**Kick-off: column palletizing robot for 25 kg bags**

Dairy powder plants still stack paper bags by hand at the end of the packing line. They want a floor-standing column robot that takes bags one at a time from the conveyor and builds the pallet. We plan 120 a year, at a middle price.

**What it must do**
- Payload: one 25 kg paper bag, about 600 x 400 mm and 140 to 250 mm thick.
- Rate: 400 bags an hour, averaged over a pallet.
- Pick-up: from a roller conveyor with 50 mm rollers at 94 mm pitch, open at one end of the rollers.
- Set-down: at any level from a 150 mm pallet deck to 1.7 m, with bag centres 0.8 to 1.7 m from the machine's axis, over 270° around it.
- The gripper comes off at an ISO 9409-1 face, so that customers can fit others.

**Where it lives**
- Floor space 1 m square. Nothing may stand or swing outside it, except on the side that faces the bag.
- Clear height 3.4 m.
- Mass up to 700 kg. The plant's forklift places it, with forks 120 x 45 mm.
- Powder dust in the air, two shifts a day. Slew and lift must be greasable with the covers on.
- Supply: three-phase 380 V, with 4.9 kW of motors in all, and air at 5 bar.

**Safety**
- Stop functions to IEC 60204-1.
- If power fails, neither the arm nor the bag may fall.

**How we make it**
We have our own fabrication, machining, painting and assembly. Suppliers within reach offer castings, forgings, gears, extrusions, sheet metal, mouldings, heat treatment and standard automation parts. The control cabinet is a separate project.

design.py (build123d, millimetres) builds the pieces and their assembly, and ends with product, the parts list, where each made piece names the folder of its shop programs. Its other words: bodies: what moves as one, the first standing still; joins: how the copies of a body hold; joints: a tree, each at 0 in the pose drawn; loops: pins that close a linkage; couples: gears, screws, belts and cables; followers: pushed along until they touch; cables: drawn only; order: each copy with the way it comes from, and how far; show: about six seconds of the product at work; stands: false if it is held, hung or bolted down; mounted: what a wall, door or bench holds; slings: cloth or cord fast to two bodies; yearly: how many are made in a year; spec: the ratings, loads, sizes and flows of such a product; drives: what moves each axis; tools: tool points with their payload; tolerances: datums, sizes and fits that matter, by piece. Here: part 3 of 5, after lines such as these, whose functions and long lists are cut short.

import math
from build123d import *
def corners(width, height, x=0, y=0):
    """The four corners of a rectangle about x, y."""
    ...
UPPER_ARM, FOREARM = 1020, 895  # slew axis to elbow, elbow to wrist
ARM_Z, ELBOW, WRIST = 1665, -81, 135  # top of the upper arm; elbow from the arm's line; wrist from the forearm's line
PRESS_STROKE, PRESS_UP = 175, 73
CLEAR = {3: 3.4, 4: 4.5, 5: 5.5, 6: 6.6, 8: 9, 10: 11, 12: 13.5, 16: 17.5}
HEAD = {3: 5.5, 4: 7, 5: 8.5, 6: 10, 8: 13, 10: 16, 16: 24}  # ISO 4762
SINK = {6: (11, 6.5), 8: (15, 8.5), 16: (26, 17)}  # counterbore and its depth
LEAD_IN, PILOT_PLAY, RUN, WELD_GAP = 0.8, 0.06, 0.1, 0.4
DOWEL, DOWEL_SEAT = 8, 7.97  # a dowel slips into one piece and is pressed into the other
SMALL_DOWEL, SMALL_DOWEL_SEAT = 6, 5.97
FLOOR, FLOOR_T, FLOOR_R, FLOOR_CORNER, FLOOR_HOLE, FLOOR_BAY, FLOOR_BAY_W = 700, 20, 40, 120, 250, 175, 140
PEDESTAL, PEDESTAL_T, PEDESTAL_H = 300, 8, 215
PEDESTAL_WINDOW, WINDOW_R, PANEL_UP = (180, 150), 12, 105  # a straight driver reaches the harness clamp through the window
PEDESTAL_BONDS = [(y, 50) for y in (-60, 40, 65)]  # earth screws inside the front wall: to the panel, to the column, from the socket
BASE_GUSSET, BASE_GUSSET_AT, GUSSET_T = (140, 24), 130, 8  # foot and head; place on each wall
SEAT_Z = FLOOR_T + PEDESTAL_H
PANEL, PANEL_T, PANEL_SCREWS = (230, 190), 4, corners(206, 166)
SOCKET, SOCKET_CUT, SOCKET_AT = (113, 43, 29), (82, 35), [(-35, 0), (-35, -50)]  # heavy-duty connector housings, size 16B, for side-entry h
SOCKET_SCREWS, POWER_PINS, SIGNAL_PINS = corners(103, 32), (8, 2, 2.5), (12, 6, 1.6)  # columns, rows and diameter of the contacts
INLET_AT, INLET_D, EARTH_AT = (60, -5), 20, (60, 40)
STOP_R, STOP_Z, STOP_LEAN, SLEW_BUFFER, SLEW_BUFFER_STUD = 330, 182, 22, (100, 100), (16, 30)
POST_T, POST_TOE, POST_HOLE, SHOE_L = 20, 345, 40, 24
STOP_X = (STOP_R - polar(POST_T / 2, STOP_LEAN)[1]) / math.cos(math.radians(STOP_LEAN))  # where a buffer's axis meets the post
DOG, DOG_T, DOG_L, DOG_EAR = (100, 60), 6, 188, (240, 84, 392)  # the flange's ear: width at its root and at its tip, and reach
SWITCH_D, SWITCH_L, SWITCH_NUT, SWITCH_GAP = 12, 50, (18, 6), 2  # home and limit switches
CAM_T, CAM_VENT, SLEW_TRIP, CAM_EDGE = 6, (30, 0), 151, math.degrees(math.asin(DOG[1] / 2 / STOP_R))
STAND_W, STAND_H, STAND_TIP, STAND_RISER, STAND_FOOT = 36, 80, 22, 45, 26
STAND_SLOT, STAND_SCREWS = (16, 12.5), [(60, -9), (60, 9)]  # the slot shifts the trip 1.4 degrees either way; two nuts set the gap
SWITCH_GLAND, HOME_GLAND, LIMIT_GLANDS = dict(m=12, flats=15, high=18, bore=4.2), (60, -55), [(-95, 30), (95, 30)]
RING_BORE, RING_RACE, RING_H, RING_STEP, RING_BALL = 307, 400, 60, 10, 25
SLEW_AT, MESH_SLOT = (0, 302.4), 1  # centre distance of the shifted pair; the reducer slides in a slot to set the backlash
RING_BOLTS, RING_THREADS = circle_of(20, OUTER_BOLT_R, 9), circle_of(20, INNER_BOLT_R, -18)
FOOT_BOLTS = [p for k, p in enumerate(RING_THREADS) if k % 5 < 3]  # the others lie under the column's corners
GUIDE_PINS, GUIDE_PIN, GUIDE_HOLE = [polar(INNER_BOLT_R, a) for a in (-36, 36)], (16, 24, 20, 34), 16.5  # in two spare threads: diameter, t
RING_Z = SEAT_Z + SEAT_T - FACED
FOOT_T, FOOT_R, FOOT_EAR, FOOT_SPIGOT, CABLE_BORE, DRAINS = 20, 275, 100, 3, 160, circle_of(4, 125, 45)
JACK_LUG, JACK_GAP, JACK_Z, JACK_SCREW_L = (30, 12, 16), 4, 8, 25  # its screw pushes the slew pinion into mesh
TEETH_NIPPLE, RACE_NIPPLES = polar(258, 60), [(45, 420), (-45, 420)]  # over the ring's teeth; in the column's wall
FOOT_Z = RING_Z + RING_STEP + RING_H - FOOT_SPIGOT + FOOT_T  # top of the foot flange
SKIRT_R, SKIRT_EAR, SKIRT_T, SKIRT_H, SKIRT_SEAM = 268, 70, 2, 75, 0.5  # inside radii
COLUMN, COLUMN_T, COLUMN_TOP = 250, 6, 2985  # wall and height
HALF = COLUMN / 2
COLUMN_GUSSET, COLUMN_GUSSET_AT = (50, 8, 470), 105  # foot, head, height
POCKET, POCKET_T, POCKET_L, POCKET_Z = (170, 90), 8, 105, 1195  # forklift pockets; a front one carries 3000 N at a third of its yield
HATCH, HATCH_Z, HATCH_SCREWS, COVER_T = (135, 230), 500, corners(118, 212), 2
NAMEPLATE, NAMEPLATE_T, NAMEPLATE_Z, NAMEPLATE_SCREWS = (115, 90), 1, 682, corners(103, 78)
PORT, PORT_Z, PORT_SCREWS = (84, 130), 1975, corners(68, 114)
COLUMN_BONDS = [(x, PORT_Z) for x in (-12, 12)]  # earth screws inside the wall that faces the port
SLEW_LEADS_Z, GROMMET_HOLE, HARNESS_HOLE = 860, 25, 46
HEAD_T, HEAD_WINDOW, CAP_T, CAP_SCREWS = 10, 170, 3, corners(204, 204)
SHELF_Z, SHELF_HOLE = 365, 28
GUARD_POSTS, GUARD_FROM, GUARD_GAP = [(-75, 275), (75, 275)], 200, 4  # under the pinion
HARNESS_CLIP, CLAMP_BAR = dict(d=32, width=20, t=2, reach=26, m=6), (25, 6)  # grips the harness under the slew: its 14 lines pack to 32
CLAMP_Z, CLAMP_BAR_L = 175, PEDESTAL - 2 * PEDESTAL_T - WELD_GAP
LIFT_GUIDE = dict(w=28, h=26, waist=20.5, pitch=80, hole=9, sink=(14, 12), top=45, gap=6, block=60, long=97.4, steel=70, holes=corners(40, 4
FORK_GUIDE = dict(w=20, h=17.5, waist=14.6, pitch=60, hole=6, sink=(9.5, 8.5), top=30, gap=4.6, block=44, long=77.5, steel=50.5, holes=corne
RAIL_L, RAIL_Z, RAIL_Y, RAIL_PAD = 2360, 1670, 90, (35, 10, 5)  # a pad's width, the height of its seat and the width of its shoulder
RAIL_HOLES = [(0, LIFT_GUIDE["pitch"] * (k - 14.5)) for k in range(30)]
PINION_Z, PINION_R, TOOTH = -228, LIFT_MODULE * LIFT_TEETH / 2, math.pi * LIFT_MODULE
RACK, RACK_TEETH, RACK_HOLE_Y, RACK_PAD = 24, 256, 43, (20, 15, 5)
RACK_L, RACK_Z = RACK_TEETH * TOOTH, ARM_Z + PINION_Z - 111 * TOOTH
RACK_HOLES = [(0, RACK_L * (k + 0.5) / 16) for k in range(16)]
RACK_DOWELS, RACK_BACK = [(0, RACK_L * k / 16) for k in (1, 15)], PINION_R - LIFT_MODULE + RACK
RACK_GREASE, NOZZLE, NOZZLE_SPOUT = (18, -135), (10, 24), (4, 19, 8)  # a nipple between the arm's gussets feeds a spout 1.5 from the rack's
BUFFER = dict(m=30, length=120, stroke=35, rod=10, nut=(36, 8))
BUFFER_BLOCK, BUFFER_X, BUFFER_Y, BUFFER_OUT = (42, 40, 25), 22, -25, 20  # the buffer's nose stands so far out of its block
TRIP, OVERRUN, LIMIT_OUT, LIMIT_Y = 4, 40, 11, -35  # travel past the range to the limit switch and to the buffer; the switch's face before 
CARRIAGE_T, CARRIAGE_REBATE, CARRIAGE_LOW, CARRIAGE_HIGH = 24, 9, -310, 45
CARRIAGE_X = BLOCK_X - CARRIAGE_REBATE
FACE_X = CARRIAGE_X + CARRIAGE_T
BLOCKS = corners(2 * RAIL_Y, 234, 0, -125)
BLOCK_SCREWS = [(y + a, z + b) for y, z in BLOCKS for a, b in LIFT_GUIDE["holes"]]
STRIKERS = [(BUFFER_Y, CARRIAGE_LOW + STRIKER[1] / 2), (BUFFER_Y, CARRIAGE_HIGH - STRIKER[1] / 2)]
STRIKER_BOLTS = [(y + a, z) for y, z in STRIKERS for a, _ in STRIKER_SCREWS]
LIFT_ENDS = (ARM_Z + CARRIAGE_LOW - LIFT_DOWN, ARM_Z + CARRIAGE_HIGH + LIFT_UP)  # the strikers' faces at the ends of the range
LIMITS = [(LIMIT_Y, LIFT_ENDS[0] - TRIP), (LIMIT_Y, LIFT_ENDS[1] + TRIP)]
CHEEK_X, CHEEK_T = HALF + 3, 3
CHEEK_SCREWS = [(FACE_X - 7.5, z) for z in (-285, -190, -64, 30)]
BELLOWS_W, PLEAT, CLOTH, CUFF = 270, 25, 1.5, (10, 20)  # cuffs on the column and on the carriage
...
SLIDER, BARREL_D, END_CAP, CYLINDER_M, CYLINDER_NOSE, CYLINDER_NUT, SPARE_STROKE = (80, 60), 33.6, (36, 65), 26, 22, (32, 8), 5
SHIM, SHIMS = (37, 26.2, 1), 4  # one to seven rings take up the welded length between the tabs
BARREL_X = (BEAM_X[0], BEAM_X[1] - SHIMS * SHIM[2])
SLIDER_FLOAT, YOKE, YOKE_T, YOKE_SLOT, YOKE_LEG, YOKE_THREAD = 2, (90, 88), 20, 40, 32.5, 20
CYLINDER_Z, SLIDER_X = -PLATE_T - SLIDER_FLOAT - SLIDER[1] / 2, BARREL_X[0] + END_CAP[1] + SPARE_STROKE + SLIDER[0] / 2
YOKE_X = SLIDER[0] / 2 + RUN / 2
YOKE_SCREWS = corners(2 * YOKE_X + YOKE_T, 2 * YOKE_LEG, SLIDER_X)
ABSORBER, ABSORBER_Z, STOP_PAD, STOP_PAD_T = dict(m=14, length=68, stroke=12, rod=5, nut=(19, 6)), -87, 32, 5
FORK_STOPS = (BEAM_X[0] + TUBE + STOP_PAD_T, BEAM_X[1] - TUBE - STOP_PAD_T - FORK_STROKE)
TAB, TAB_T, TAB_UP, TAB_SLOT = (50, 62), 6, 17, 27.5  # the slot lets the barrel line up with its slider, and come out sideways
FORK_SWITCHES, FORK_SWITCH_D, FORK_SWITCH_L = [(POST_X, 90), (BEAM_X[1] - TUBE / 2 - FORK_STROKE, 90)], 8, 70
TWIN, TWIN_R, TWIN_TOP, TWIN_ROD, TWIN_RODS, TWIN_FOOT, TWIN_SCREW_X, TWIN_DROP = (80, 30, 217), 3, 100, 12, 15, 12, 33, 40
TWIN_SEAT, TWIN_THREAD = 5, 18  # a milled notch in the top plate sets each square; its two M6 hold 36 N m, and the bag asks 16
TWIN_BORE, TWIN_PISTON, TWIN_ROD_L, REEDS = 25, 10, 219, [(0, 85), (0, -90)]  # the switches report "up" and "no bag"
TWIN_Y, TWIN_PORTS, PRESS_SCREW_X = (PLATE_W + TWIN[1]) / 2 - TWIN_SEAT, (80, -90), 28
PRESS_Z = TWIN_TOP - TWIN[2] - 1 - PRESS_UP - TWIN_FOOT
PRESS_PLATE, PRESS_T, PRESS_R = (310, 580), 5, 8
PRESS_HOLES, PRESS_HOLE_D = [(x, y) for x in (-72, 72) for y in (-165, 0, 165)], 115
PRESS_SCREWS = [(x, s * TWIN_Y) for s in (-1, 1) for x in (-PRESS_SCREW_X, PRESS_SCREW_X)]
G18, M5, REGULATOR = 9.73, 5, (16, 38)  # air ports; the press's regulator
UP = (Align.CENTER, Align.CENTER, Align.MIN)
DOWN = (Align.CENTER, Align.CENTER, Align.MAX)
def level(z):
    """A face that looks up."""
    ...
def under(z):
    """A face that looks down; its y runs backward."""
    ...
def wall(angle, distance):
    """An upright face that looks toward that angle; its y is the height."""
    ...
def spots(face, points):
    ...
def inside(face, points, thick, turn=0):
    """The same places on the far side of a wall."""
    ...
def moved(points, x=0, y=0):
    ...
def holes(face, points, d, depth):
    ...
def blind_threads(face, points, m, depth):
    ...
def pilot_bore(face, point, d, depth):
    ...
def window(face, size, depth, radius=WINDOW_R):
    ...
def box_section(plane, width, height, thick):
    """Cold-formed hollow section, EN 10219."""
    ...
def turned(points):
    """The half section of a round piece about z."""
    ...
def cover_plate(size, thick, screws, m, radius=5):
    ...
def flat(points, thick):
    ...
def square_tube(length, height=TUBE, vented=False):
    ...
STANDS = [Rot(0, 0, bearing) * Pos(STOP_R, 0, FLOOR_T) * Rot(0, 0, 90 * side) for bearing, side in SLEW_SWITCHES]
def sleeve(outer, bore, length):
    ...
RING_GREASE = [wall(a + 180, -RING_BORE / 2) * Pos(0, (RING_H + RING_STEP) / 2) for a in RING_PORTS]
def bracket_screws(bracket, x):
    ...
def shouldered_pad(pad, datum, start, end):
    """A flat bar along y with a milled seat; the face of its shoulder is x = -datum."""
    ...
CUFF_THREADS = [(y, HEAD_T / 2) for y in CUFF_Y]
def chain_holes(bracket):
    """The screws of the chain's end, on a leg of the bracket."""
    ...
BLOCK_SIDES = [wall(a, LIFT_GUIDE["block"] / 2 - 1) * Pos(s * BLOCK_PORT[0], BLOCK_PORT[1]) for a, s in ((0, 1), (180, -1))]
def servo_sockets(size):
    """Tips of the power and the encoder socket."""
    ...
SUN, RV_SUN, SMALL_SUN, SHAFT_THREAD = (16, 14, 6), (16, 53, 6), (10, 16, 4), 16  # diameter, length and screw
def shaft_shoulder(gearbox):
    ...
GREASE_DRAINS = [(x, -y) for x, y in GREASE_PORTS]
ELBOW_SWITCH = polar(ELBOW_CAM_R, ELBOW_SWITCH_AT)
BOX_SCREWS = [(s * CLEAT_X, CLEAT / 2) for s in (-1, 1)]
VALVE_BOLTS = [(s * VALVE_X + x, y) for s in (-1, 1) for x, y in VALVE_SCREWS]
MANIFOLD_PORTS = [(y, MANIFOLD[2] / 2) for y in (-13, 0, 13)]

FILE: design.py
# ================================================================ gripper
def make_wrist_spacer():
    r, bore, top, rim, face = SPACER_D / 2, SPACER_BORE / 2, SPACER_L + SPACER_RECESS, TOOL_RIM[0] / 2 - PILOT_PLAY / 4, -TOOL_RECESS
    outside = [(rim - LEAD_IN, face), (rim, face + LEAD_IN), (rim, face + TOOL_RIM[1]), (r - LEAD_IN, face + TOOL_RIM[1]), (r, face + TOOL_RIM[1] + LEAD_IN), (r, top - LEAD_IN), (r - LEAD_IN, top)]
    with BuildPart() as spacer:
        revolve(turned([(bore, face), *outside, (SPACER_HOLE / 2, top), (SPACER_HOLE / 2, SPACER_L - SPACER_WEB), (bore, SPACER_L - SPACER_WEB)]), Axis.Z)
        pilot_bore(level(top), (0, 0), SPACER_SEAT, SPACER_RECESS)
        holes(level(SPACER_L), SPACER_SCREWS, CLEAR[6], SPACER_WEB)
        holes(level(SPACER_L), [SPACER_DOWEL], SMALL_DOWEL_SEAT, SPACER_WEB)
        blind_threads(under(face), TOOL_BOLTS, 8, 20)
        holes(under(face), [TOOL_DOWEL], DOWEL, 14)
    return spacer.part


def make_tool_ring():
    """z = 0 is the tool's side."""
    outside, bore, length = TOOL_RING
    with BuildPart() as ring:
        Cylinder(outside / 2, length, align=UP)
        chamfer(ring.edges().group_by(Axis.Z)[-1], LEAD_IN)
        pilot_bore(under(0), (0, 0), bore, length)
    return ring.part


TWIN_THREADS = [(s * TWIN_SCREW_X, -PLATE_T / 2) for s in (-1, 1)]
HEAD_CLIP_SCREW = moved([HEAD_CLIP], 0, LEAD_CLIP["reach"])
YOKE_THREADS = [(s * YOKE_LEG, YOKE_T / 2) for s in (-1, 1)]


def plate_outline():
    with BuildSketch() as outline:
        with Locations((sum(PLATE_X) / 2, 0)):
            RectangleRounded(PLATE_X[1] - PLATE_X[0], PLATE_W, PLATE_R)
        with Locations(*PLATE_WINDOWS):
            RectangleRounded(*PLATE_WINDOW, PLATE_WINDOW_R, mode=Mode.SUBTRACT)
    return outline.sketch


def make_top_plate():
    top = level(0)
    with BuildPart() as plate:
        extrude(plate_outline(), amount=-PLATE_T)
        for s in (-1, 1):
            window(Pos(0, s * TWIN_Y), (TWIN[0] + RUN, TWIN[1]), PLATE_T, TWIN_R)
        pilot_bore(top, (0, 0), TOOL_SEAT, TOOL_RECESS)
        holes(top, TOOL_BOLTS, CLEAR[8], PLATE_T)
        holes(top, [TOOL_DOWEL], DOWEL_SEAT, PLATE_T)
        holes(top, FORK_BLOCK_SCREWS, CLEAR[5], PLATE_T)
        holes(top, HANGER_BOLTS, CLEAR[6], PLATE_T)
        holes(top, YOKE_SCREWS, CLEAR[8], PLATE_T)
        holes(top, HEAD_CLIP_SCREW, 4, PLATE_T)
        holes(top, FORK_SWITCHES, FORK_SWITCH_D, PLATE_T)
        for angle in (90, 270):
            blind_threads(wall(angle, PLATE_W / 2 - TWIN_SEAT), TWIN_THREADS, 6, TWIN_THREAD)
    return plate.part


def make_block_packer():
    with BuildPart() as packer:
        Box(*PACKER, align=UP)
        holes(level(PACKER[2]), PACKER_HOLES, CLEAR[5], PACKER[2])
    return packer.part


def make_slider_yoke():
    """Lies on the face that meets the slider; y is the height."""
    width, height = YOKE
    with BuildPart() as yoke:
        with BuildSketch():
            with Locations((0, -PLATE_T)):
                Rectangle(width, height, align=(Align.CENTER, Align.MAX))
            with Locations((0, CYLINDER_Z - height / 2)):
                SlotCenterToCenter(height, YOKE_SLOT, rotation=90, mode=Mode.SUBTRACT)
        extrude(amount=YOKE_T)
        holes(level(YOKE_T), [(YOKE_LEG, ABSORBER_Z)], ABSORBER["m"], YOKE_T)
        blind_threads(wall(90, -PLATE_T), YOKE_THREADS, 8, YOKE_THREAD)
    return yoke.part


def make_stop_pad():
    return flat(corners(STOP_PAD, STOP_PAD), STOP_PAD_T)


def make_hanger():
    return square_tube(HANGER_L)


def make_hanger_flange():
    with BuildPart() as flange:
        with BuildSketch():
            RectangleRounded(*HANGER_FLANGE, 4)
        extrude(amount=HANGER_FLANGE_T)
        holes(level(HANGER_FLANGE_T), HANGER_SCREWS, CLEAR[6], HANGER_FLANGE_T)
        holes(level(HANGER_FLANGE_T), [(0, 0)], VENT, HANGER_FLANGE_T)
    return flange.part


def tube_cap(height):
    with BuildPart() as cap:
        with BuildSketch():
            RectangleRounded(TUBE, height, 2 * TUBE_T)
        extrude(amount=TUBE_CAP_T)
    return cap.part


def make_tube_cap():
    return tube_cap(TUBE)


def make_bar_cap():
    return tube_cap(BAR_H)


def arched_outline(low, high):
    with BuildSketch() as outline:
        with Locations((0, low)):
            Rectangle(FORK_W, high - low, align=(Align.CENTER, Align.MIN))
        with Locations(*[(y, ARCH_Z - ARCH_R) for y in ARCH_Y]):
            SlotCenterToCenter(2 * ARCH_R, 2 * ARCH_R, rotation=90, mode=Mode.SUBTRACT)
    return outline.sketch


def make_stripper_plate():
    with BuildPart() as plate:
        extrude(arched_outline(*STRIPPER_Z), amount=STRIPPER_T)
    return plate.part


def make_comb():
    with BuildPart() as comb:
        extrude(arched_outline(COMB_LOW, BAR_Z - BAR_H), amount=COMB_T)
        holes(level(COMB_T), [(y, TINE_Z) for y in TINE_Y], TINE_SEAT, COMB_T)
    return comb.part


def make_comb_rib():
    depth, height, tip = COMB_RIB
    return flat([(0, 0), (-depth, 0), (-tip, -height), (0, -height)], COMB_T)


def make_fork_beam():
    with BuildPart() as beam:
        extrude(box_section(wall(0, 0) * Pos(0, -TUBE / 2), TUBE, TUBE, TUBE_T), amount=BEAM_L / 2, both=True)
        holes(level(0), [(x, 0) for x in FORK_RAIL_HOLES], CLEAR[5], TUBE)
        holes(under(-TUBE), [(x, 0) for x in FORK_RAIL_HOLES[1:]], BEAM_SLEEVE + 0.2, TUBE_T)
    return beam.part


def make_fork_pad():
    """Its first hole is tapped, where the post leaves no way for a nut."""
    top, points = level(FORK_PAD[1]), [(0, y) for y in FORK_RAIL_HOLES]
    with BuildPart() as pad:
        add(shouldered_pad(FORK_PAD, FORK_GUIDE["w"] / 2, -BEAM_L / 2, BEAM_L / 2))
        holes(top, points[:1], 5, FORK_PAD[1])
        holes(top, points[1:], CLEAR[5], FORK_PAD[1])
    return pad.part


def make_crossbar():
    return square_tube(CROSSBAR_L, vented=True)


def make_fork_post():
    return square_tube(POST_L)


def make_tine_bar():
    return square_tube(TINE_BAR_L, BAR_H, vented=True)


def make_cylinder_tab():
    with BuildPart() as tab:
        with BuildSketch():
            with Locations((0, TAB_UP - TAB[1] / 2)):
                RectangleRounded(*TAB, 4)
            with Locations((TAB[0] / 2, 0)):
                SlotCenterToCenter(TAB[0], TAB_SLOT, mode=Mode.SUBTRACT)
        extrude(amount=TAB_T)
    return tab.part


def make_tine():
    r, shank = TINE_D / 2, (TINE_SEAT - TINE_PLAY) / 2
    with BuildPart() as tine:
        revolve(turned([(0, -TINE_SHANK), (shank - LEAD_IN, -TINE_SHANK), (shank, LEAD_IN - TINE_SHANK), (shank, 0), (r, 0), (r, TINE_L), (0, TINE_L)]), Axis.Z)
        fillet(tine.edges().group_by(Axis.Z)[-1], TINE_NOSE)
        blind_threads(under(-TINE_SHANK), [(0, 0)], 6, TINE_THREAD)
    return tine.part


BARREL_PORTS = [(x, 0) for x in (BARREL_X[0] + 14, BARREL_X[1] - 14)]
BARREL_ENDS = [wall(180, -BARREL_X[0]), wall(0, BARREL_X[1])]


def make_fork_barrel():
    with BuildPart() as barrel:
        with Locations(BARREL_ENDS[0]):
            Cylinder(BARREL_D / 2, BARREL_X[1] - BARREL_X[0], align=DOWN)
        with Locations(*BARREL_ENDS):
            Cylinder(END_CAP[0] / 2, END_CAP[1], align=DOWN)
            Cylinder(CYLINDER_M / 2, CYLINDER_NOSE, align=UP)
        holes(wall(270, END_CAP[0] / 2), BARREL_PORTS, G18, 8)
    return barrel.part


def make_fork_slider():
    with BuildPart() as slider:
        with Locations((SLIDER_X, 0)):
            Box(SLIDER[0], SLIDER[1], SLIDER[1])
        chamfer(slider.edges().filter_by(Axis.X), 2)
        holes(wall(0, SLIDER_X + SLIDER[0] / 2), [(0, 0)], BARREL_D + RUN, SLIDER[0])
    return slider.part


def make_twin_body():
    """Its mounting face looks toward +y; the ports are on its -x side."""
    width, thick, height = TWIN
    with BuildPart() as body:
        with Locations(level(TWIN_TOP)):
            Box(*TWIN, align=DOWN)
        fillet(body.edges().filter_by(Axis.Z), TWIN_R)
        with Locations((width / 2, 0, TWIN_TOP)):
            Box(4, 6, height, align=DOWN, mode=Mode.SUBTRACT)  # side groove
        with Locations((0, -thick / 2, TWIN_TOP), (0, thick / 2, TWIN_TOP)):
            Box(4, 8, height, align=DOWN, mode=Mode.SUBTRACT)  # switch grooves
        holes(under(TWIN_TOP - height), [(s * TWIN_RODS, 0) for s in (-1, 1)], TWIN_ROD + RUN, height - 20)
        holes(level(PRESS_Z + 1 + TWIN_ROD_L + PRESS_UP), [(s * TWIN_RODS, 0) for s in (-1, 1)], TWIN_BORE + RUN, PRESS_STROKE + TWIN_PISTON)
        holes(wall(270, thick / 2), TWIN_THREADS + moved(TWIN_THREADS, 0, TWIN_DROP), CLEAR[6], thick)
        holes(wall(180, width / 2), [(0, z) for z in TWIN_PORTS], M5, 6)
        holes(wall(270, thick / 2 - 4), REEDS, 3, 6)
    return body.part


def make_twin_foot():
    with BuildPart() as foot:
        with Locations(level(PRESS_Z)):
            Box(TWIN[0] - 2, TWIN[1] - 2, TWIN_FOOT, align=UP)
        chamfer(foot.edges().filter_by(Axis.Z), 2)
        holes(level(PRESS_Z + TWIN_FOOT), [(s * TWIN_RODS, 0) for s in (-1, 1)], TWIN_ROD, TWIN_FOOT - 1)
        holes(under(PRESS_Z), [(s * PRESS_SCREW_X, 0) for s in (-1, 1)], 5, TWIN_FOOT)
    return foot.part


def make_twin_rod():
    with BuildPart() as rod:
        Cylinder(TWIN_ROD / 2, TWIN_ROD_L, align=UP)
        with Locations(level(TWIN_ROD_L)):
            Cylinder(TWIN_BORE / 2, TWIN_PISTON, align=DOWN)
    return rod.part


def make_reed_switch():
    """Its tongue lies in the cylinder's groove; z = 0 is the cylinder's face."""
    with BuildPart() as switch:
        Box(8, 22, 2, align=UP)
        Box(4, 22, 4, align=DOWN)
        holes(level(2), [(0, 0)], 3.2, 6)
    return switch.part


def make_press_plate():
    with BuildPart() as plate:
        add(cover_plate(PRESS_PLATE, PRESS_T, PRESS_SCREWS, 5, PRESS_R))
        holes(level(PRESS_T), PRESS_HOLES, PRESS_HOLE_D, PRESS_T)
    return plate.part


# ================================================================ standard parts
def cap_screw(m, length):
    with BuildPart() as screw:
        revolve(turned([(0, -length), (0.4 * m, -length), (m / 2, 0.1 * m - length), (m / 2, 0), (HEAD[m] / 2, 0), (HEAD[m] / 2, 0.9 * m), (HEAD[m] / 2 - 0.1 * m, m), (0, m)]), Axis.Z)
        with BuildSketch(level(m)):
            RegularPolygon(0.4 * m, 6, major_radius=False)
        extrude(amount=-0.55 * m, mode=Mode.SUBTRACT)
    return screw.part


def button_screw(m, length):
    r, h = {3: 2.85, 4: 3.8, 5: 4.75, 6: 5.25, 8: 7, 10: 8.75}[m], 0.55 * m
    with BuildPart() as screw:
        revolve(turned([(0, -length), (0.4 * m, -length), (m / 2, 0.1 * m - length), (m / 2, 0), (r, 0), (r, 0.15 * h), (0.8 * r, 0.6 * h), (0.45 * r, h), (0, h)]), Axis.Z)
        with BuildSketch(level(h)):
            RegularPolygon(0.3 * m, 6, major_radius=False)
        extrude(amount=-0.6 * h, mode=Mode.SUBTRACT)
    return screw.part


def nut(m, flats, height):
    with BuildPart() as hexagon:
        with BuildSketch():
            RegularPolygon(flats / 2, 6, major_radius=False)
            Circle(m / 2, mode=Mode.SUBTRACT)
        extrude(amount=height)
    return hexagon.part


def make_fork_rail_nut():
    with BuildPart() as flanged:
        add(nut(5, 8, 5))
        add(sleeve(11.8, 5, 1))
    return flanged.part


def make_manifold_nut():
    with BuildPart() as locking:
        add(nut(4, 7, 3.2))
        add(sleeve(6.2, 4, 5))
    return locking.part


def dowel(length, d=DOWEL):
    with BuildPart() as pin:
        Cylinder(d / 2, length, align=UP)
        chamfer(pin.edges().filter_by(GeomType.CIRCLE), d / 10)
    return pin.part


def o_ring(bore, cord):
    with BuildPart() as ring:
        Torus((bore + cord) / 2, cord / 2)
    return ring.part


# ================================================================ where each copy sits
HOME = Location()
UPRIGHT = Rot(90, 0, 0)
ARM_AT = Pos(0, 0, ARM_Z)
ELBOW_AT = ARM_AT * Pos(UPPER_ARM, 0)
FORE_AT = ELBOW_AT * Rot(0, 0, ELBOW)
WRIST_AT = FORE_AT * Pos(FOREARM, 0)
HAND_AT = WRIST_AT * Rot(0, 0, WRIST) * level(OUTPUT_Z - SPACER_L)
PANEL_AT = wall(180, PEDESTAL / 2) * Pos(0, FLOOR_T + PANEL_UP)
PANEL_FACE = PANEL_AT * level(PANEL_T)
EARTH_INSIDE = PANEL_AT * Pos(*EARTH_AT) * Rot(180, 0, 0) * Rot(0, 0, 90)
BONDS = {
    "base": inside(level(FLOOR_T) * wall(0, PEDESTAL / 2), PEDESTAL_BONDS, PEDESTAL_T),
    "column": inside(wall(90, HALF), COLUMN_BONDS, COLUMN_T, 180),
    "arm": inside(ARM_AT * under(-ARM[1]), ARM_BONDS, ARM_T, -90),
    "forearm": inside(FORE_AT * under(FORE_LOW), FORE_BONDS, FORE_T, 90),
}
CLAMP_AT = wall(180, -HARNESS_CLIP["d"] / 2 - HARNESS_CLIP["t"]) * Pos(0, CLAMP_Z)
SHOES = [Pos(STOP_X, s * POST_T / 2, STOP_Z) * Rot(0, 0, s * STOP_LEAN) * Rot(-s * 90, 0, 0) for s in (-1, 1)]
CAM_Z = FOOT_Z - FOOT_T - DOG_L - CAM_T
SLEW_SENSORS = [stand * level(CAM_Z - SWITCH_GAP - FLOOR_T) for stand in STANDS]
SWITCH_GLANDS = spots(PANEL_FACE, [HOME_GLAND]) + spots(level(FLOOR_T) * wall(0, PEDESTAL / 2), LIMIT_GLANDS)
RING_FITTINGS, LINE_NIPPLES = [level(RING_Z) * port for port in RING_GREASE], spots(wall(90, HALF), RACE_NIPPLES)
JACK_AT = Pos(0, SLEW_AT[1] + SLEW_GEARBOX["flange"][0] / 2, FOOT_Z)
GUARD_AT = level(FOOT_Z - FOOT_T - SKIRT_H - COVER_T)

BUFFER_TIPS = [Pos(HALF + BUFFER_X, BUFFER_Y) * end * level(-OVERRUN) for end in (level(LIFT_ENDS[0]), under(LIFT_ENDS[1]))]
BUFFER_SEATS = [tip * level(-BUFFER["stroke"] - BUFFER_OUT) for tip in BUFFER_TIPS]
CARRIAGE_FACE = ARM_AT * wall(0, FACE_X)
SLEW_DRIVE, LIFT_DRIVE = Pos(*SLEW_AT, FOOT_Z), CARRIAGE_FACE * Pos(0, PINION_Z)
SLEW_ADAPTER, LIFT_ADAPTER = SLEW_DRIVE * level(SLEW_GEARBOX["length"] - ADAPTER_FRONT), LIFT_DRIVE * level(LIFT_GEARBOX["length"] - ADAPTER_FRONT)
SLEW_MOTOR, LIFT_MOTOR = SLEW_ADAPTER * level(ADAPTER_T), LIFT_ADAPTER * level(ADAPTER_T) * Rot(0, 0, 180)
ELBOW_ADAPTER = ELBOW_AT * level(PROUD - NECK_SEAT + NECK[1] + ELBOW_ADAPTER_T)
ELBOW_MOTOR, WRIST_MOTOR = ELBOW_ADAPTER * Rot(0, 0, 180), WRIST_AT * level(WRIST_Z + WRIST_BODY[1])
SLEW_SHAFT = SLEW_DRIVE * Rot(0, 0, 90)
SLEW_PINION, LIFT_PINION = (drive * level(shaft_shoulder(gearbox) - gearbox["face"]) for drive, gearbox in ((SLEW_SHAFT, SLEW_GEARBOX), (LIFT_DRIVE, LIFT_GEARBOX)))
SLEW_PLUGS = [SLEW_MOTOR * tip * Rot(0, 0, a) for tip, a in zip(servo_sockets(SLEW_SERVO), (45, 25))]
LIFT_PLUGS = [LIFT_MOTOR * tip * Rot(0, 0, 35) for tip in servo_sockets(LIFT_SERVO)]
ELBOW_PLUGS = [ELBOW_MOTOR * tip * Rot(0, 0, a) for tip, a in zip(servo_sockets(ELBOW_SERVO), (180, 140))]
STOP_RIB_AT = FORE_AT * Pos(0, STOP_RIB_T / 2, FORE_Z) * UPRIGHT
ELBOW_SENSOR = FORE_AT * Pos(*ELBOW_SWITCH, DRUM_END - ELBOW_CAM - SWITCH_GAP)
CHAIN_AT = Pos(0, CHAIN_Y) * Plane.XZ.location
LINKS = [CHAIN_AT * Pos(*pin) * Rot(0, 0, a) for pin, a in zip(CHAIN_PINS, CHAIN_ANGLES)]
COLUMN_BRACKET_AT = Pos(CHAIN_START[0], -HALF, COLUMN_BRACKET["top"] - COLUMN_BRACKET["high"])
ARM_BRACKET_AT = ARM_AT * Pos(CHAIN_X, -ARM[0] / 2, ARM_BRACKET["top"] - ARM_BRACKET["high"])
BOX_AT = FORE_AT * Pos(BOX_X, 0, FORE_Z)
MANIFOLD_AT = BOX_AT * level(BOX[2])
VALVES = spots(MANIFOLD_AT * level(MANIFOLD[2]), [(-VALVE_X, 0), (VALVE_X, 0)])  # fork, press
COILS = [valve * Rot(0, 0, a) * Pos(0, VALVE[1] / 2) for a in (180, 0) for valve in VALVES]
BLEED_VALVES = [p * Rot(0, 0, a) for valve, a in zip(VALVES, (180, 0)) for p in spots(valve * level(VALVE[2]), VALVE_PORTS)]
VALVE_FITTINGS = [p * level(BLEED[1]) for p in BLEED_VALVES]
PRESS_DOWN = 2  # the port that lowers the press
SUPPLY_FITTING = MANIFOLD_AT * wall(180, MANIFOLD[0] / 2) * Pos(*MANIFOLD_PORTS[1])
DISTRIBUTOR_AT = FORE_AT * Pos(DISTRIBUTOR_X, 0, FORE_Z)
M8_PLUGS = spots(DISTRIBUTOR_AT * wall(180, DISTRIBUTOR[0] / 2), M8_SOCKETS)  # four coils, four switches
LEAD_CLIPS = {"forearm": FORE_AT * Pos(*FORE_CLIP, FORE_Z) * Rot(0, 0, 90), "head": HAND_AT * Pos(*HEAD_CLIP) * Rot(0, 0, 90)}
TWINS = spots(HAND_AT, [(0, -TWIN_Y), (0, TWIN_Y)])
TEES, TWIN_ELBOWS = ([twin * wall(180, TWIN[0] / 2) * Pos(0, z) * Rot(0, 0, a) for z, a in zip(TWIN_PORTS, turns)] for twin, turns in zip(TWINS, ((-90, -135), (-90, 0))))
REED_SWITCHES = spots(TWINS[0] * wall(270, TWIN[1] / 2), REEDS)
BARREL_AT = HAND_AT * level(CYLINDER_Z)
YOKES = [HAND_AT * Pos(SLIDER_X, 0) * wall(a, YOKE_X) for a in (180, 0)]
ABSORBERS = [yoke * Pos(YOKE_LEG, ABSORBER_Z, abs(x - SLIDER_X) - YOKE_X) for yoke, x in zip(YOKES, FORK_STOPS)]
ABSORBER_RODS = {"closing absorber": 0, "opening absorber": ABSORBER["stroke"]}  # how far each rod stands out
BARREL_ELBOWS = [p * Rot(0, 0, a) for p, a in zip(spots(BARREL_AT * wall(270, END_CAP[0] / 2), BARREL_PORTS), (90, -90))]
BEAMS = spots(HAND_AT * level(BEAM_Z), [(BEAM_MID, -BEAM_Y), (BEAM_MID, BEAM_Y)])
BEAM_ENDS = [HAND_AT * wall(180, -BEAM_X[0]), HAND_AT * wall(0, BEAM_X[1])]
COMB_BACK = [HAND_AT * wall(0, COMB_X) * Pos(y, TINE_Z) * Rot(180, 0, 0) for y in TINE_Y]
RAIL_BOLTS = [beam * Pos(x, 0) for beam in BEAMS for x in FORK_RAIL_HOLES[1:]]
HANGERS = spots(HAND_AT * level(-PLATE_T - HANGER_FLANGE_T), [(HANGER_X, -HANGER_Y), (HANGER_X, HANGER_Y)])
FLIP = Rot(180, 0, 0)


def bonds(body, *others):
    """Each earth lead has a screw of its own, with a serrated washer on a bare spot."""
    lugs = [*others, *BONDS[body]]
    return {"Earth lock washer": lugs, "Earth lug": [p * level(0.7) for p in lugs], "Bond screw": [p * level(1.7) for p in BONDS[body]]}


def clip_screw(frame, clip):
    return [frame * Pos(clip["reach"], 0, 1.5 * clip["t"])]


def rotor(axis, motor, shaft, sun):
    return {f"{axis} rotor": [motor], f"{axis} reducer input": [motor], f"{axis} input screw": [motor * under(-shaft[1] - 4 - sun[1])]}


# body: {piece: places}; a piece's copies are numbered in the order of this table
PLACES = {
    "base": {
        "Floor plate": [HOME],
        "Pedestal": [level(FLOOR_T)],
        "Base gusset": [Rot(0, 0, a) * Pos(PEDESTAL / 2, s * BASE_GUSSET_AT + GUSSET_T / 2, FLOOR_T) * UPRIGHT for a in range(0, 360, 90) for s in (-1, 1)],
        "Ring seat": [level(SEAT_Z)],
        "Stop post": [Pos(0, POST_T / 2, FLOOR_T) * UPRIGHT],
        "Buffer shoe": SHOES,
        "Slew buffer": [shoe * level(SHOE_L) for shoe in SHOES],
        "Connector panel": [PANEL_AT],
        "Panel screw": spots(PANEL_FACE, PANEL_SCREWS),
        "Power socket": spots(PANEL_FACE, SOCKET_AT[:1]),
        "Signal socket": spots(PANEL_FACE, SOCKET_AT[1:]),
        "Socket screw": [p for at in SOCKET_AT for p in spots(PANEL_FACE * level(4), moved(SOCKET_SCREWS, *at))],
        "Air inlet": spots(PANEL_FACE, [INLET_AT]),
        "Air inlet nut": [PANEL_AT * Pos(*INLET_AT) * FLIP],
        "Earth screw": spots(PANEL_FACE, [EARTH_AT]),
        **bonds("base", EARTH_INSIDE),
        "Earth nut": [EARTH_INSIDE * level(1.7)],
        "Clamp bar": [CLAMP_AT],
        "Harness clamp": [CLAMP_AT],
        "Harness clamp screw": clip_screw(CLAMP_AT, HARNESS_CLIP),
        "Switch stand": [stand * UPRIGHT for stand in STANDS],
        "Stand screw": [p for stand in STANDS for p in spots(stand * level(BRACKET_T), STAND_SCREWS)],
        "Home switch": SLEW_SENSORS[:1],
        "Limit switch": SLEW_SENSORS[1:],
        "Switch nut": [stand * face for face in (level(STAND_H), under(STAND_H - BRACKET_T)) for stand in STANDS],
        "Switch gland": SWITCH_GLANDS,
        "Slewing ring outer": [level(RING_Z) * Rot(0, 0, 90)],
        "Ring bolt": spots(under(SEAT_Z), RING_BOLTS),
    },
    "column": {
        "Slewing ring inner": [level(RING_Z)],
        "Foot flange": [level(FOOT_Z - FOOT_T)],
        "Foot bolt": spots(level(FOOT_Z), FOOT_BOLTS),
        "Guide pin": spots(level(RING_Z + RING_STEP + RING_H), GUIDE_PINS),
        "Ring fitting": RING_FITTINGS,
        "Line nipple": LINE_NIPPLES,
        "Grease nipple": spots(level(FOOT_Z), [TEETH_NIPPLE]),
        "Jack lug": [JACK_AT * Pos(0, JACK_GAP)],
        "Jack screw": [JACK_AT * wall(90, JACK_SCREW_L) * Pos(0, JACK_Z)],
        "Jack nut": [JACK_AT * wall(90, JACK_GAP + JACK_LUG[1]) * Pos(0, JACK_Z)],
        "Gear skirt": [level(FOOT_Z - FOOT_T - SKIRT_H)],
        "Stop dog": [Pos(-STOP_R, 0, CAM_Z + CAM_T)],
        "Switch cam": [Pos(-STOP_R, 0, CAM_Z)],
        "Guard post": spots(under(FOOT_Z - FOOT_T), [(x, -y) for x, y in GUARD_POSTS]),
        "Pinion guard": [GUARD_AT],
        "Guard screw": [p * FLIP for p in spots(GUARD_AT, GUARD_POSTS)],
        "Column tube": [HOME],
        **bonds("column"),
        "Column harness grommet": [wall(270, HALF) * Pos(CHAIN_START[0], COLUMN_HARNESS_Z)],
        "Column gusset": [Rot(0, 0, a) * Pos(HALF, s * COLUMN_GUSSET_AT + GUSSET_T / 2, FOOT_Z) * UPRIGHT for a in (90, 180, 270) for s in (-1, 1)],
        "Lifting pocket": [wall(0, x) * Pos(s * (HALF + POCKET[0] / 2), POCKET_Z) for s in (-1, 1) for x in (-HALF, HALF - POCKET_L)],
        "Rail pad": [wall(0, HALF) * Pos(s * RAIL_Y, RAIL_Z) * Rot(0, 0, 90 - 90 * s) for s in (-1, 1)],
        "Rack pad": [wall(0, HALF) * Pos(RACK_HOLE_Y, RACK_Z + RACK_L) * Rot(0, 0, 180)],
        "Buffer block": [seat * Pos(-BUFFER_X, 0, -BUFFER_BLOCK[2]) for seat in BUFFER_SEATS],
        "Bellows shelf": [level(SHELF_Z)],
        "Head plate": [level(COLUMN_TOP)],
        "Column cap": [level(COLUMN_TOP + HEAD_T)],
        "Cap screw": spots(level(COLUMN_TOP + HEAD_T + CAP_T), CAP_SCREWS),
        "Hatch": [wall(180, HALF) * Pos(0, HATCH_Z)],
        "Port cover": [wall(270, HALF) * Pos(0, PORT_Z)],
        "Cover screw": spots(wall(180, HALF + COVER_T) * Pos(0, HATCH_Z), HATCH_SCREWS) + spots(wall(270, HALF + COVER_T) * Pos(0, PORT_Z), PORT_SCREWS),
        "Nameplate": [wall(180, HALF) * Pos(0, NAMEPLATE_Z)],
        "Nameplate screw": spots(wall(180, HALF + NAMEPLATE_T) * Pos(0, NAMEPLATE_Z), NAMEPLATE_SCREWS),
        "Lead gland": [wall(90, HALF) * Pos(0, SLEW_LEADS_Z)],
        "Lift rail": spots(wall(0, HALF + RAIL_PAD[1]), [(-RAIL_Y, RAIL_Z), (RAIL_Y, RAIL_Z)]),
        "Lift rail screw": [p for y in (-RAIL_Y, RAIL_Y) for p in spots(wall(0, HALF + RAIL_PAD[1] + LIFT_GUIDE["h"] - LIFT_GUIDE["sink"][1]) * Pos(y, RAIL_Z), RAIL_HOLES)],
        "Rack": spots(wall(0, HALF + RACK_PAD[1]), [(PINION_R, RACK_Z)]),
        "Rack screw": spots(wall(0, HALF + RACK_PAD[1] + RACK - SINK[6][1]) * Pos(RACK_HOLE_Y, RACK_Z), RACK_HOLES),
        "Rack dowel": spots(wall(0, HALF + 3) * Pos(RACK_HOLE_Y, RACK_Z), RACK_DOWELS),
        "Buffer": [seat * level(BUFFER_OUT) for seat in BUFFER_SEATS],
        "Buffer rod": BUFFER_TIPS,  # nothing touches them within the lift's range
        "Buffer nut": [seat * Rot(0, 0, 90) for seat in BUFFER_SEATS],
        "Limit switch": spots(wall(0, HALF + LIMIT_OUT), LIMITS),
        "Switch nut": spots(wall(0, HALF), LIMITS),
        "Lower bellows": [level(SHELF_Z + HEAD_T)],
        "Upper bellows": [level(ARM_Z + CARRIAGE_HIGH)],
        "Column cuff screw": [p for z in (SHELF_Z, COLUMN_TOP) for p in spots(wall(0, FACE_X + CLOTH) * Pos(0, z), CUFF_THREADS[::2])],
        "Column bracket": [COLUMN_BRACKET_AT],
        "Column stay": [COLUMN_BRACKET_AT],
        "Column bracket screw": spots(wall(270, HALF + BRACKET_T), bracket_screws(COLUMN_BRACKET, CHAIN_START[0])),
        "Chain fixed end": [CHAIN_AT * Pos(*CHAIN_START) * Rot(0, 0, 90)],
        "Fixed end screw": spots(COLUMN_BRACKET_AT * wall(0, BRACKET_IN / 2 + BRACKET_T), chain_holes(COLUMN_BRACKET)),
        "Chain pin": [CHAIN_AT * Pos(*CHAIN_START) * side * level(LINK_IN / 2) for side in (HOME, FLIP)],
        "Slew reducer": [SLEW_DRIVE],
        "Slew reducer screw": spots(SLEW_DRIVE * level(SLEW_GEARBOX["flange"][1]), SLEW_GEARBOX["screws"]),
        "Motor adapter": [SLEW_ADAPTER],
        "Slew adapter screw": spots(SLEW_ADAPTER * level(ADAPTER_T - ADAPTER_BACK - SINK[6][1]), ADAPTER_SCREWS),
        "Slew motor": [SLEW_MOTOR],
        "Slew motor screw": spots(SLEW_MOTOR * level(SERVO_FLANGE_T), SERVO_SCREWS),
        "Motor plug": SLEW_PLUGS,
    },
    "slew pinion": {"Slew reducer output": [SLEW_SHAFT], "Slew key": [SLEW_SHAFT], "Slew pinion": [SLEW_PINION], "End washer": [SLEW_PINION * FLIP], "End screw": [SLEW_PINION * FLIP * level(WASHER[1])]},
    "slew rotor": rotor("Slew", SLEW_MOTOR, SERVO_SHAFT, SUN),
    "arm": {
        "Lift block": spots(ARM_AT * wall(0, HALF + RAIL_PAD[1]), BLOCKS),
        "Block nipple": [ARM_AT * wall(0, HALF + RAIL_PAD[1]) * Pos(y, z) * BLOCK_SIDES[y < 0] for y, z in BLOCKS],
        "Carriage": [ARM_AT * wall(0, CARRIAGE_X)],
        "Lift block screw": spots(CARRIAGE_FACE * level(-SINK[8][1]), BLOCK_SCREWS),
        "Striker": spots(ARM_AT * wall(0, CARRIAGE_X), STRIKERS),
        "Striker screw": spots(CARRIAGE_FACE * level(-SINK[8][1]), STRIKER_BOLTS),
        "Rack nozzle": [ARM_AT * wall(0, CARRIAGE_X) * Pos(*RACK_GREASE) * FLIP],
        "Carriage cheek": [ARM_AT * wall(270, HALF), ARM_AT * wall(270, -HALF - CHEEK_T)],
        "Cheek screw": [ARM_AT * wall(a, HALF + CHEEK_T) * Pos(s * x, z) for a, s in ((270, 1), (90, -1)) for x, z in CHEEK_SCREWS],
        "Carriage cuff screw": spots(CARRIAGE_FACE * level(CLOTH), CUFF_SCREWS),
        "Lift reducer": [LIFT_DRIVE],
        "Lift reducer screw": spots(LIFT_DRIVE * level(LIFT_GEARBOX["flange"][1]), LIFT_GEARBOX["screws"]),
        "Motor adapter": [LIFT_ADAPTER],
        "Lift adapter screw": spots(LIFT_ADAPTER * level(ADAPTER_T - ADAPTER_BACK - SINK[6][1]), ADAPTER_SCREWS),
        "Lift motor": [LIFT_MOTOR],
        "Lift motor screw": spots(LIFT_MOTOR * level(SERVO_FLANGE_T), SERVO_SCREWS),
        "Motor plug": LIFT_PLUGS + ELBOW_PLUGS,
        "Root plate": [CARRIAGE_FACE],
        "Root bolt": spots(CARRIAGE_FACE * level(ROOT_T), ROOT_BOLTS),
        "Root dowel": spots(CARRIAGE_FACE * level(-12), ROOT_DOWELS),
        "Arm tube": [ARM_AT],
        **bonds("arm"),
        "Arm gusset": [ARM_AT * Pos(ARM_X, s * (ARM[0] / 2 - 2 * ARM_T) + GUSSET_T / 2, -ARM[1]) * UPRIGHT for s in (-1, 1)],
        "Arm rib": [ELBOW_AT * level(z) * side for z in RIB_Z for side in (HOME, level(GUSSET_T) * FLIP)],
        "Elbow drum": [ELBOW_AT * level(-ELBOW_DRUM_H)],
        "Motor disc": [ELBOW_AT * level(PROUD - DISC_T)],
        "Reducer disc": [ELBOW_AT * under(DRUM_END + DISC_T)],
        "Elbow reducer": [ELBOW_AT * level(RV_Z)],
        "Elbow reducer seal": [ELBOW_AT * level(RV_Z - RV_FLANGE[1])],
        "Reducer O-ring": [ELBOW_AT * level(RV_Z + 9)],
        "Elbow reducer screw": spots(ELBOW_AT * under(RV_Z - RV_FLANGE[1]), RV_SCREWS),
        "Adapter O-ring": [ELBOW_AT * level(PROUD - NECK_SEAT + NECK_REBATE[1] / 2)],
        "Elbow adapter": [ELBOW_ADAPTER],
        "Elbow adapter screw": spots(ELBOW_ADAPTER * level(-ADAPTER_BACK - SINK[6][1]), ADAPTER_SCREWS),
        "Motor O-ring": [ELBOW_ADAPTER * level(-MOTOR_RECESS[1] / 2)],
        "Elbow motor": [ELBOW_MOTOR],
        "Elbow motor screw": spots(ELBOW_MOTOR * level(SERVO_FLANGE_T), SERVO_SCREWS),
        "Grease nipple": spots(ELBOW_AT * level(PROUD), GREASE_PORTS[:1]) + spots(CARRIAGE_FACE * level(ROOT_T), [RACK_GREASE]),
        "Grease plug": spots(ELBOW_AT * level(PROUD), GREASE_PORTS[1:]) + spots(ELBOW_AT * under(DRUM_END), GREASE_DRAINS),
        "Arm stop": [ELBOW_AT * Rot(0, 0, 180) * under(-ARM[1])],
        "Elbow cam": [ELBOW_AT * Rot(0, 0, ELBOW_SWITCH_AT + a) * level(DRUM_END - ELBOW_CAM) for a in (ELBOW_SLOW, -ELBOW_SLOW - ELBOW_CAM_ARC)],
        "Lead plate": [ARM_AT * Pos(LEAD_PLATE_X, 0)],
        "Lead plate screw": spots(ARM_AT * Pos(LEAD_PLATE_X, 0, LEAD_PLATE_T), LEAD_PLATE_SCREWS),
        "Plate grommet": [ARM_AT * Pos(LEAD_PLATE_X, 0, LEAD_PLATE_T)],
        "Arm grommet": [ARM_AT * under(-ARM[1]) * Pos(LIFT_LEADS_X, 0)],
        "Conduit gland": [ARM_AT * Pos(ARM_GLAND_X, 0)],
        "Arm harness grommet": [ARM_AT * wall(270, ARM[0] / 2) * Pos(CHAIN_X, ARM_HARNESS_Z)],
        "Arm bracket": [ARM_BRACKET_AT],
        "Arm stay": [ARM_BRACKET_AT],
        "Arm bracket screw": spots(ARM_AT * wall(270, ARM[0] / 2 + BRACKET_T), bracket_screws(ARM_BRACKET, CHAIN_X)),
        "Chain moving end": [CHAIN_AT * Pos(*CHAIN_PINS[-1]) * Rot(0, 0, 90)],
        "Moving end screw": [p for a, s in ((0, 1), (180, -1)) for p in spots(ARM_BRACKET_AT * wall(a, BRACKET_IN / 2 + BRACKET_T), [(s * y, z) for y, z in chain_holes(ARM_BRACKET)])],
    },
    **{f"link {k + 1}": {"Chain link": [link], "Chain pin": [link * Pos(LINK, 0) * side * level(LINK_IN / 2) for side in (HOME, FLIP)]} for k, link in enumerate(LINKS)},
    "lift pinion": {"Lift reducer output": [LIFT_DRIVE], "Lift key": [LIFT_DRIVE], "Lift pinion": [LIFT_PINION], "End washer": [LIFT_PINION * FLIP], "End screw": [LIFT_PINION * FLIP * level(WASHER[1])]},
    "lift rotor": rotor("Lift", LIFT_MOTOR, SERVO_SHAFT, SUN),
    "elbow rotor": rotor("Elbow", ELBOW_MOTOR, SERVO_SHAFT, RV_SUN),
    "forearm": {
        "Elbow reducer output": [FORE_AT * level(RV_Z)],
        "Hub disc": [FORE_AT * level(HUB_Z + HUB_RECESS - HUB_T)],
        "Hub bolt": spots(FORE_AT * under(HUB_Z + HUB_RECESS - HUB_T), HUB_BOLTS),
        "Hub dowel": spots(FORE_AT * level(HUB_Z - 13), [HUB_DOWEL]),
        "Fore stop": [STOP_RIB_AT],
        "Stop brace": [FORE_AT * wall(0, ELBOW_BUFFER_AT[0] - GUSSET_T / 2) * Pos(0, FORE_Z - FORE_T)],
        "Elbow buffer": [STOP_RIB_AT * Pos(*ELBOW_BUFFER_AT) * side for side in (level(STOP_RIB_T), FLIP)],
        "Elbow switch": [ELBOW_SENSOR],
        "Elbow switch nut": spots(FORE_AT * level(FORE_Z), [ELBOW_SWITCH]),
        "Fore drum": [FORE_AT * level(FORE_LOW)],
        "Drum ring": [FORE_AT * level(FORE_LOW + COVER_T)],
        "Drum cover": [FORE_AT * level(FORE_LOW)],
        "Drum cover screw": spots(FORE_AT * under(FORE_LOW), DRUM_SCREWS),
        "Fore tube": [FORE_AT],
        **bonds("forearm"),
        "Fore nose": [FORE_AT * Pos(FORE_END, 0, FORE_Z - FORE[1] / 2)],
        "Fore tail": [FORE_AT * wall(180, -FORE_START) * Pos(0, FORE_Z - FORE[1] / 2)],
        "Fore rib": [FORE_AT * Pos(0, s * FORE_RIB_Y + FORE_RIB_T / 2, FORE_LOW) * UPRIGHT for s in (-1, 1)],
        "Wrist ring": [WRIST_AT * under(WRIST_Z + WRIST_RING_T)],
        "Wrist reducer": [WRIST_AT * level(WRIST_Z)],
        "Wrist reducer screw": spots(WRIST_AT * under(WRIST_Z - WRIST_FLANGE[1]), WRIST_SCREWS),
        "Wrist motor": [WRIST_MOTOR],
        "Wrist motor screw": spots(WRIST_MOTOR * level(7), SMALL_SCREWS),
        "Conduit gland": [FORE_AT * Pos(FORE_GLAND_X, 0, FORE_Z)],
        "Fore grommet": spots(FORE_AT * level(FORE_Z), [(AIR_HOLE_X, 0), (BOX_HOLE_X, 0)]),
        "Box cleat": spots(BOX_AT, [(-CLEAT_X, 0), (CLEAT_X, 0)]),
        "Distributor": [DISTRIBUTOR_AT],
        "Distributor screw": spots(DISTRIBUTOR_AT * level(DISTRIBUTOR[2] - 7), DISTRIBUTOR_SCREWS),
        "Distributor plug": M8_PLUGS,
        "Lead clip": [LEAD_CLIPS["forearm"]],
        "Lead clip screw": clip_screw(LEAD_CLIPS["forearm"], LEAD_CLIP),
        "Valve box": [BOX_AT],
        "Box screw": [p for a in (90, 270) for p in spots(BOX_AT * wall(a, BOX[1] / 2), BOX_SCREWS)],
        "Manifold": [MANIFOLD_AT],
        "Manifold screw": spots(MANIFOLD_AT * level(MANIFOLD[2]), MANIFOLD_SCREWS),
        "Manifold nut": [p * FLIP for p in spots(MANIFOLD_AT * level(-BOX_T), MANIFOLD_SCREWS)],
        "Valve": VALVES,
        "Valve coil": COILS,
        "Valve screw": spots(MANIFOLD_AT * level(MANIFOLD[2] + VALVE[2]), VALVE_BOLTS),
        "Bleed valve": BLEED_VALVES,
        "Valve fitting": VALVE_FITTINGS[:PRESS_DOWN] + VALVE_FITTINGS[PRESS_DOWN + 1:],
        "Press regulator": [VALVE_FITTINGS[PRESS_DOWN]],
        "Supply fitting": [SUPPLY_FITTING],
        "Silencer": spots(MANIFOLD_AT * wall(0, MANIFOLD[0] / 2), MANIFOLD_PORTS[::2]),
    },
    "wrist rotor": rotor("Wrist", WRIST_MOTOR, SMALL_SHAFT, SMALL_SUN),

    "head": {
        "Wrist reducer output": [WRIST_AT * Rot(0, 0, WRIST) * level(WRIST_Z)],
        "Wrist spacer": [HAND_AT],
        "Spacer screw": spots(HAND_AT * under(SPACER_L - SPACER_WEB), SPACER_SCREWS),
        "Spacer dowel": spots(HAND_AT * level(SPACER_L - 9), [SPACER_DOWEL]),
        "Tool ring": [HAND_AT * level(-TOOL_RECESS)],
        "Top plate": [HAND_AT],
        "Tool bolt": spots(HAND_AT * under(-PLATE_T), TOOL_BOLTS),
        "Tool dowel": spots(HAND_AT * level(-11), [TOOL_DOWEL]),
        "Lead clip": [LEAD_CLIPS["head"]],
        "Lead clip screw": clip_screw(LEAD_CLIPS["head"], LEAD_CLIP),
        "Block packer": spots(HAND_AT * level(-PLATE_T - PACKER[2]), [(PACKER_X, -BEAM_Y), (PACKER_X, BEAM_Y)]),
        "Fork block": [p * Rot(0, 0, 90) for p in spots(HAND_AT * level(FORK_RAIL_Z), FORK_BLOCKS)],
        "Fork block screw": spots(HAND_AT, FORK_BLOCK_SCREWS),
        "Fork slider": [BARREL_AT],
        "Slider yoke": YOKES,
        "Yoke screw": spots(HAND_AT, YOKE_SCREWS),
        "Fork absorber": ABSORBERS,
        "Absorber nut": [yoke * Pos(YOKE_LEG, ABSORBER_Z) * FLIP for yoke in YOKES],
        "Fork switch": [p * FLIP for p in spots(HAND_AT * level(BEAM_Z + 2), FORK_SWITCHES)],
        "Fork switch nut": spots(HAND_AT, FORK_SWITCHES),
        "Hanger flange": HANGERS,
        "Hanger": [p * level(-HANGER_L) for p in HANGERS],
        "Hanger cap": [p * level(-HANGER_L - TUBE_CAP_T) for p in HANGERS],
        "Hanger screw": spots(HAND_AT, HANGER_BOLTS),
        "Hanger nut": [p * FLIP for hanger in HANGERS for p in spots(hanger, HANGER_SCREWS)],
        "Stripper plate": [HAND_AT * wall(0, STRIPPER_X)],
        "Press cylinder": TWINS,
        "Press cylinder screw": [p for twin, a in zip(TWINS, (270, 90)) for p in spots(twin * wall(a, TWIN[1] / 2), TWIN_THREADS)],
        "Reed switch": REED_SWITCHES,
        "Reed switch screw": [p * level(2) for p in REED_SWITCHES],
        "Branch tee": TEES,
        "Air elbow": TWIN_ELBOWS,
    },
    **{body: {"Absorber rod": [nose * level(out)]} for (body, out), nose in zip(ABSORBER_RODS.items(), ABSORBERS)},
    "fork": {
        "Fork beam": BEAMS,
        "Fork pad": [beam * Rot(0, 0, -90) for beam in BEAMS],
        "Beam cap": [end * level(-TUBE_CAP_T) * Pos(s * BEAM_Y, BEAM_Z - TUBE / 2) for end in BEAM_ENDS for s in (-1, 1)],
        "Crossbar": spots(HAND_AT * wall(90, TUBE / 2 - BEAM_Y), [(-POST_X, BEAM_Z - TUBE / 2), (TUBE / 2 - BEAM_X[1], BEAM_Z - TUBE / 2)]),
        "Stop pad": [end * Pos(YOKE_LEG, BEAM_Z - TUBE / 2, -TUBE - STOP_PAD_T) for end in BEAM_ENDS],
        "Fork post": spots(HAND_AT * level(BAR_Z), [(POST_X, -BEAM_Y), (POST_X, BEAM_Y)]),
        "Tine bar": [HAND_AT * wall(90, TUBE_CAP_T - FORK_W / 2) * Pos(-POST_X, BAR_Z - BAR_H / 2)],
        "Bar cap": [HAND_AT * wall(a, FORK_W / 2 - TUBE_CAP_T) * Pos(s * POST_X, BAR_Z - BAR_H / 2) for a, s in ((90, -1), (270, 1))],
        "Comb": [HAND_AT * wall(0, COMB_X)],
        "Comb rib": [HAND_AT * Pos(COMB_X, y + COMB_T / 2, BAR_Z - BAR_H) * UPRIGHT for y in TINE_Y],
        "Tine": spots(HAND_AT * wall(0, COMB_X + COMB_T), [(y, TINE_Z) for y in TINE_Y]),
        "Tine washer": COMB_BACK,
        "Tine screw": [p * level(TINE_WASHER[1]) for p in COMB_BACK],
        "Cylinder tab": [BARREL_AT * wall(0, x) for x in (BEAM_X[0] - TAB_T, BEAM_X[1])],
        "Fork cylinder": [BARREL_AT],
        "Cylinder shim": [BARREL_AT * BARREL_ENDS[1] * level(k * SHIM[2]) for k in range(SHIMS)],
        "Cylinder nut": [end * Pos(0, CYLINDER_Z, TAB_T) for end in BEAM_ENDS],
        "Fork elbow": BARREL_ELBOWS,
        "Fork rail": [beam * level(FORK_PAD[1]) * Rot(0, 0, 90) for beam in BEAMS],
        "Rail end screw": [beam * Pos(FORK_RAIL_HOLES[0], 0, FORK_PAD[1] + FORK_GUIDE["h"] - FORK_GUIDE["sink"][1]) for beam in BEAMS],
        "Fork rail screw": [p * level(FORK_PAD[1] + FORK_GUIDE["h"] - FORK_GUIDE["sink"][1]) for p in RAIL_BOLTS],
        "Beam sleeve": [p * under(-TUBE_T) for p in RAIL_BOLTS],
        "Fork rail nut": [p * under(-TUBE) for p in RAIL_BOLTS],
    },
    "press": {
        "Press rod": [twin * Pos(s * TWIN_RODS, 0, PRESS_Z + 1) for twin in TWINS for s in (-1, 1)],
        "Press foot": TWINS,
        "Press plate": [HAND_AT * level(PRESS_Z - PRESS_T)],
        "Press plate screw": spots(HAND_AT * under(PRESS_Z - PRESS_T), PRESS_SCREWS),
    },
}
